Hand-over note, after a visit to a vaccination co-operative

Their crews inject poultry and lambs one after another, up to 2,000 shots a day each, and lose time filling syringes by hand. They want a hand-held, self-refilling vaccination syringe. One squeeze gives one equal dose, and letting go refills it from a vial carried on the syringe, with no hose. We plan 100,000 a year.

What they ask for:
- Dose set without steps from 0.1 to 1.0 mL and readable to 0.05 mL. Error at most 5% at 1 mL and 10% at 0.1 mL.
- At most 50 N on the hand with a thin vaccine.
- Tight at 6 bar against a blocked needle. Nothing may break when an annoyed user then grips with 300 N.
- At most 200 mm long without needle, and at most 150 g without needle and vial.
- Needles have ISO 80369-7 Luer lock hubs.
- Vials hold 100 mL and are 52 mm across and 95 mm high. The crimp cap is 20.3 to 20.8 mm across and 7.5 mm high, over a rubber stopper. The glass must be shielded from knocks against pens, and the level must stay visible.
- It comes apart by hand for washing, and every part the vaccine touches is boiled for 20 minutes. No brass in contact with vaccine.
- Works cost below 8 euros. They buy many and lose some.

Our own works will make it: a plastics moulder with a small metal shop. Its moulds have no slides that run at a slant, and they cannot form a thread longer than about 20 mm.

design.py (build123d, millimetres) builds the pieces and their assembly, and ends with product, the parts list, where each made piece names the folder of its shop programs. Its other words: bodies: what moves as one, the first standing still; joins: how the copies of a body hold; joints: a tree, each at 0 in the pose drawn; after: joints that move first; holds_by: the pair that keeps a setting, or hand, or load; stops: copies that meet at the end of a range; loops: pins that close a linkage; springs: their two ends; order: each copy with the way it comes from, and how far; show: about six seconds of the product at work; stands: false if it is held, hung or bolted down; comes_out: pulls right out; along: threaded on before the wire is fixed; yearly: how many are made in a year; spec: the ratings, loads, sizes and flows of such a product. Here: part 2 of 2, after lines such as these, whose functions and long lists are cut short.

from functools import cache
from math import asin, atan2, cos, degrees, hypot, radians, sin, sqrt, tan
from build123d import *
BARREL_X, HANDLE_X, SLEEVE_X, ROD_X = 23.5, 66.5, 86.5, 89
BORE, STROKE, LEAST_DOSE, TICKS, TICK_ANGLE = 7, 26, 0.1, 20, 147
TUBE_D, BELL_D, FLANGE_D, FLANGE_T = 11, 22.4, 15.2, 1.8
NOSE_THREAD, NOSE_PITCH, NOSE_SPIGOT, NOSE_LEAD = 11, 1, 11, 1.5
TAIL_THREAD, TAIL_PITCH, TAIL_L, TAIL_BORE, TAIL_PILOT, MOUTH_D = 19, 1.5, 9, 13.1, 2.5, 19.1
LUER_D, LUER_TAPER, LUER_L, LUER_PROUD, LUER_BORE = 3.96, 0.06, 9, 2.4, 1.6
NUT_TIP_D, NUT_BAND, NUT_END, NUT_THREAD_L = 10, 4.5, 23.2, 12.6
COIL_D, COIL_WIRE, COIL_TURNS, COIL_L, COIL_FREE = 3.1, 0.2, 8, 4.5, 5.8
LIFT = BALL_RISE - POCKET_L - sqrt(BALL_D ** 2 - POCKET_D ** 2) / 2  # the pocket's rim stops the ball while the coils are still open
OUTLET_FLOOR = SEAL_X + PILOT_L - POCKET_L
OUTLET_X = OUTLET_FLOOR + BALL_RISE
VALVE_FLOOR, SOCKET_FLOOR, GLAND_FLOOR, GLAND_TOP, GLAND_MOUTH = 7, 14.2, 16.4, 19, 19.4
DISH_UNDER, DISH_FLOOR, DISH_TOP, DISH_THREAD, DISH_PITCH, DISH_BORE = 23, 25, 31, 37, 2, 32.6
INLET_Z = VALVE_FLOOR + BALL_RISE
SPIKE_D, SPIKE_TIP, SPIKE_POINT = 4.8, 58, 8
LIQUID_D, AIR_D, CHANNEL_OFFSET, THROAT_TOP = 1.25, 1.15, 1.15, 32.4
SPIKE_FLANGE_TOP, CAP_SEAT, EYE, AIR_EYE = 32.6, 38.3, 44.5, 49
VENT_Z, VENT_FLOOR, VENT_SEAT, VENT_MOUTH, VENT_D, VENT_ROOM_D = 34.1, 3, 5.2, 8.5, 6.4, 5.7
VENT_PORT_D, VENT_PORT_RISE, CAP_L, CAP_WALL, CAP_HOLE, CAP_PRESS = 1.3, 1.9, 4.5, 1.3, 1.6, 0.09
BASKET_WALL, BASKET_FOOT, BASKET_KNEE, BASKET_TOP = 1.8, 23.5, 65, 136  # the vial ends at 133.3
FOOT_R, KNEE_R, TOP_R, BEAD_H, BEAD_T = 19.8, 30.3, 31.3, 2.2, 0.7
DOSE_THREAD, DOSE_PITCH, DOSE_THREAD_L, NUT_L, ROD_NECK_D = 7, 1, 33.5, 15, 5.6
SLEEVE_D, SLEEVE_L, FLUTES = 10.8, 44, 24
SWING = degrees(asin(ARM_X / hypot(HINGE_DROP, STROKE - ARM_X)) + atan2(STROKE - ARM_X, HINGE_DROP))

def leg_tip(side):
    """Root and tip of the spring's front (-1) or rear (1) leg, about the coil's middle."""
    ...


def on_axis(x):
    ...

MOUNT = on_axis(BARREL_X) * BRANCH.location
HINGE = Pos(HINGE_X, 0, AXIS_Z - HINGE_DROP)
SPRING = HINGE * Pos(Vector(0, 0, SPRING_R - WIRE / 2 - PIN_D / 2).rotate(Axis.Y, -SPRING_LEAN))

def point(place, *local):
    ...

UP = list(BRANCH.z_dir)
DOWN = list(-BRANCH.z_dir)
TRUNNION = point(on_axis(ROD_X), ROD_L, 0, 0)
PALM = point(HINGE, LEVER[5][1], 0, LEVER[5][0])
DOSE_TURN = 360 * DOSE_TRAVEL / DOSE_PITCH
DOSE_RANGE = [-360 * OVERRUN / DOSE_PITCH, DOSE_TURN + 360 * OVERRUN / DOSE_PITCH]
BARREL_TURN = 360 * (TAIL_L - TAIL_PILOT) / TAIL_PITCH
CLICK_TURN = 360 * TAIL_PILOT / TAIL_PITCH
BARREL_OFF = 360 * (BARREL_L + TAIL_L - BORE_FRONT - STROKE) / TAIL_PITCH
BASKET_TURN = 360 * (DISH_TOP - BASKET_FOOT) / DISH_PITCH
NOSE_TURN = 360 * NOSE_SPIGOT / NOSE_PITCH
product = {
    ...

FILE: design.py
    "joints": [
        {"name": "squeeze", "type": "hinge", "on": "frame", "moves": "lever", "at": point(HINGE, 0, 0, 0), "axis": [0, -1, 0],
         "range": [0, SWING]},
        {"name": "stroke", "type": "slide", "on": "frame", "moves": "rod", "at": TRUNNION, "axis": [-1, 0, 0], "range": [0, STROKE]},
        {"name": "dose", "type": "screw", "on": "rod", "moves": "sleeve", "at": point(on_axis(ROD_X), 0, 0, 0), "axis": [1, 0, 0],
         "pitch": DOSE_PITCH, "range": DOSE_RANGE, "after": {"squeeze": SWING}, "holds_by": ["Friction ring-1", "Dose sleeve-1"]},
        # it leaves its thread after four turns; the rest of the range is the straight pull off the piston
        {"name": "barrel", "type": "screw", "on": "frame", "moves": "barrel", "at": point(on_axis(HANDLE_X), 0, 0, 0), "axis": [-1, 0, 0],
         "pitch": TAIL_PITCH, "range": [0, BARREL_OFF], "comes_out": True, "holds_by": ["Barrel-1", "Handle-1"]},
        {"name": "outlet", "type": "slide", "on": "barrel", "moves": "outlet ball", "at": point(on_axis(OUTLET_X), 0, 0, 0),
         "axis": [-1, 0, 0], "range": [0, LIFT], "holds_by": "load"},
        {"name": "inlet", "type": "slide", "on": "barrel", "moves": "inlet ball", "at": point(MOUNT, 0, 0, INLET_Z), "axis": DOWN,
         "range": [0, LIFT], "holds_by": "load"},
        {"name": "basket", "type": "screw", "on": "barrel", "moves": "basket", "at": point(MOUNT, 0, 0, DISH_TOP), "axis": UP,
         "pitch": DISH_PITCH, "range": [0, BASKET_TURN], "comes_out": True},
        {"name": "nose", "type": "screw", "on": "barrel", "moves": "nose", "at": point(on_axis(BARREL_X), 0, 0, 0), "axis": [-1, 0, 0],
         "pitch": NOSE_PITCH, "range": [0, NOSE_TURN], "comes_out": True},
    ],
    "loops": [{"type": "slot", "between": ["lever", "rod"], "at": TRUNNION, "axis": [0, 1, 0], "along": [0, 0, 1]}],
    "stops": [{"joint": "squeeze", "at": 0, "between": ["Dose sleeve-1", "Handle-1"]},
              {"joint": "squeeze", "at": SWING, "between": ["Piston-1", "Barrel-1"]},
              {"joint": "outlet", "at": 0, "between": ["Valve ball-1", "Barrel-1"]},
              {"joint": "outlet", "at": LIFT, "between": ["Valve ball-1", "Luer cone-1"]},
              {"joint": "inlet", "at": 0, "between": ["Valve ball-2", "Spike-1"]},
              {"joint": "inlet", "at": LIFT, "between": ["Valve ball-2", "Barrel-1"]},
              {"joint": "dose", "at": DOSE_RANGE[0], "between": ["Dose sleeve-1", "Stop clip-1"]},
              {"joint": "dose", "at": DOSE_RANGE[1], "between": ["Dose sleeve-1", "Push rod-1"]},
              {"joint": "barrel", "at": 0, "between": ["Barrel-1", "Handle-1"]},
              {"joint": "basket", "at": 0, "between": ["Basket-1", "Spike-1"]},
              {"joint": "nose", "at": 0, "between": ["Nose nut-1", "Luer cone-1"]}],
    # the return spring's legs slide a little along the channels, and its coil bears on the hinge pin
    "springs": [{"copy": "Return spring-1", "from": ["frame", point(SPRING, leg_tip(-1)[1])],
                 "to": ["lever", point(SPRING, leg_tip(1)[1])]},
                {"copy": "Valve spring-1", "from": ["barrel", point(on_axis(OUTLET_FLOOR), 0, 0, 0)],
                 "to": ["outlet ball", point(on_axis(OUTLET_FLOOR), COIL_L, 0, 0)]},
                {"copy": "Valve spring-2", "from": ["barrel", point(MOUNT, 0, 0, VALVE_FLOOR)],
                 "to": ["inlet ball", point(MOUNT, 0, 0, VALVE_FLOOR + COIL_L)]}],
    "order": [
        {"put": ["Handle-1"]},
        {"put": ["Dose sleeve-1"], "from": [-1, 0, 0], "travel": 70},
        {"group": "rod", "steps": [{"put": ["Push rod-1"]}, {"put": ["Friction ring-1"], "from": [-1, 0, 0], "travel": 44},
                                   {"put": ["Rod seat-1"], "from": [0, 0, 1], "travel": 14}]},
        {"group": "lever", "steps": [{"put": ["Lever-1"]}, {"put": ["@rod"], "from": [-1, 0, 0], "travel": 16}]},
        {"put": ["Return spring-1"], "from": [1, 0, 0.3], "travel": 45},
        {"put": ["@lever"], "from": [1, 0, 0], "travel": 48},
        {"put": ["Hinge pin-1"], "from": [0, -1, 0], "travel": 32},
        {"group": "piston", "steps": [{"put": ["Piston-1"]}, {"put": ["Piston ring-1"], "from": [-1, 0, 0], "travel": 6},
                                      {"put": ["Stop clip-1"], "from": [0, 0, 1], "travel": 10}]},
        {"put": ["@piston"], "from": [-1, 0, 0], "travel": 44},
        {"put": ["Barrel-1"], "from": [-1, 0, 0], "travel": 28},
        {"put": ["Valve ball-1"], "from": [-1, 0, 0], "travel": 12},
        {"group": "cone", "steps": [{"put": ["Luer cone-1"]}, {"put": ["Nose seal-1"], "from": [1, 0, 0], "travel": 6},
                                    {"put": ["Valve spring-1"], "from": [1, 0, 0], "travel": 5}]},
        {"put": ["@cone"], "from": [-1, 0, 0], "travel": 8},
        {"put": ["Nose nut-1"], "from": [-1, 0, 0], "travel": 26},
        {"put": ["Valve spring-2"], "from": UP, "travel": 26},
        {"put": ["Valve ball-2"], "from": UP, "travel": 26},
        {"group": "spike", "steps": [{"put": ["Spike-1"]}, {"put": ["Spike ring-1"], "from": DOWN, "travel": 8},
                                     {"put": ["Air valve-1"], "from": [0, -1, 0], "travel": 16},
                                     {"put": ["Vent cap-1"], "from": [0, -1, 0], "travel": 16}]},
        {"put": ["@spike"], "from": UP, "travel": 20},
        {"put": ["Basket-1"], "from": UP, "travel": 38},
    ],
    "show": [{"move": {"squeeze": SWING, "outlet": LIFT}, "seconds": 1.2}, {"move": {"outlet": 0}, "seconds": 0.2},
             {"move": {"squeeze": 0, "inlet": LIFT}, "seconds": 1.2}, {"move": {"inlet": 0}, "seconds": 0.2}] * 2,
    "spec": {
        "mates": [["Luer cone-1", "luer male"], ["Luer cone-1", "luer male lock"]],
        "wetted": ["Spike-1", "Air valve-1", "Vent cap-1", "Spike ring-1", "Valve ball-1", "Valve ball-2", "Valve spring-1",
                   "Valve spring-2", "Barrel-1", "Piston-1", "Piston ring-1", "Nose seal-1", "Luer cone-1"],
        "meets": ["water"], "range_c": [2, 100], "bar": 7,  # 50 N on the lever against a blocked needle
        "work": [{"drive": "squeeze", "by": "hand", "out": "stroke", "travel": STROKE, "newtons": 12}],
        "loads": [{"joint": "squeeze", "newtons": 50},  # in use, against either stop
                  {"on": "Lever-1", "newtons": 300, "way": [-1, 0, 0], "at": PALM},  # a full grip
                  {"in": "Barrel-1", "bar": 7},
                  {"on": "Spike-1", "newtons": 50, "way": DOWN, "at": point(MOUNT, 0, 0, CAP_SEAT)}],
        "flows": [{"of": "water", "bar": 7, "in": point(MOUNT, 0, CHANNEL_OFFSET, EYE - 2), "out": point(on_axis(1), 0, 0, 0),
                   "open": {"inlet": LIFT, "outlet": LIFT}, "shut": {"inlet": 0, "outlet": 0}, "bore": 0.5},
                  {"of": "air", "bar": 0.05, "in": point(MOUNT, 0, -VENT_FLOOR - 0.6, VENT_Z + VENT_PORT_RISE),
                   "out": point(MOUNT, 0, -CHANNEL_OFFSET, AIR_EYE - 2), "bore": 0.5}],
        "acts": [
            {"act": "screw basket on", "joint": "basket", "from": BASKET_TURN, "to": 0, "grip": "Basket-1",
             "at": point(MOUNT, KNEE_R, 0, BASKET_KNEE), "hold": "Barrel-1", "by": [["Basket-1", "Barrel-1"], ["Basket-1", "Spike-1"]],
             "curve": [[BASKET_TURN, 30], [30, 40], [0, 500]], "source": "worked"},
            {"act": "luer lock", "mate": "luer female lock", "from": 0, "to": 180, "grip": "Nose nut-1",
             "at": point(on_axis(LUER_PROUD), 0, 0, NUT_TIP_D / 2), "hold": "Handle-1", "by": ["the needle's hub wedges on the taper"],
             "curve": [[0, 5], [140, 10], [180, 100]], "source": "worked"},
            {"act": "push vial on spike", "mate": "crimp 20 neck", "from": 0, "to": SPIKE_TIP - CAP_SEAT, "grip": "Spike-1",
             "at": point(MOUNT, 0, 0, SPIKE_TIP), "hold": "Handle-1", "by": ["piercing the stopper", "the cap spreading the guide's fingers"],
             "curve": [[0, 0], [6, 35], [9, 18], [12, 30], [13, 21], [19, 21], [SPIKE_TIP - CAP_SEAT, 45]], "source": "worked"},
            {"act": "volume dial", "joint": "dose", "from": DOSE_TURN, "to": 0, "grip": "Dose sleeve-1",
             "at": point(on_axis(SLEEVE_X), SLEEVE_L - 3, 0, SLEEVE_D / 2), "hold": "Handle-1",
             "by": [["Friction ring-1", "Dose sleeve-1"]], "curve": [[DOSE_TURN, 110], [DOSE_TURN - 20, 85], [0, 85]], "source": "worked"},
            {"act": "squeeze lever to prime and inject", "joint": "squeeze", "from": 0, "to": SWING, "grip": "Lever-1", "at": PALM,
             "hold": "Handle-1", "by": ["Return spring-1", ["Piston ring-1", "Barrel-1"], "back pressure"],
             "curve": [[0, 13], [1, 22], [SWING - 0.5, 30], [SWING, 45]], "source": "worked"},
            {"act": "release lever to refill", "joint": "squeeze", "from": SWING, "to": 0, "grip": "Lever-1", "at": PALM,
             "hold": "Handle-1", "by": ["Return spring-1", ["Piston ring-1", "Barrel-1"], "suction"], "curve": [[SWING, -16], [0, -8]],
             "source": "worked"},
            {"act": "pull vial off", "mate": "crimp 20 neck", "from": SPIKE_TIP - CAP_SEAT, "to": 0, "grip": "Spike-1",
             "at": point(MOUNT, 0, 0, SPIKE_TIP), "hold": "Handle-1", "by": ["stopper friction", "the cap spreading the guide's fingers"],
             "curve": [[SPIKE_TIP - CAP_SEAT, 20], [19, 37], [18, 21], [11, 14], [0, 0]], "source": "worked"},
            {"act": "unscrew nose to wash", "joint": "nose", "from": 0, "to": NOSE_TURN, "grip": "Nose nut-1",
             "at": point(on_axis(NUT_END - NUT_BAND), 0, -FLANGE_D / 2, 0), "hold": "Barrel-1",
             "by": [["Nose nut-1", "Barrel-1"], ["Nose nut-1", "Luer cone-1"]], "curve": [[0, 300], [20, 15], [NOSE_TURN, 5]],
             "source": "worked"},
            {"act": "unscrew barrel to oil the ring", "joint": "barrel", "from": 0, "to": BARREL_TURN, "grip": "Basket-1",
             "at": point(MOUNT, 0, -TOP_R, BASKET_TOP - 10), "hold": "Handle-1",
             "by": [["Barrel-1", "Handle-1"], ["Piston ring-1", "Barrel-1"]],
             "curve": [[0, 2300], [15, 420], [170, 300], [180, 1600], [195, 300], [350, 120], [360, 600], [375, 120], [CLICK_TURN, 40],
                       [BARREL_TURN, 20]], "source": "worked"},
        ],
    },
}
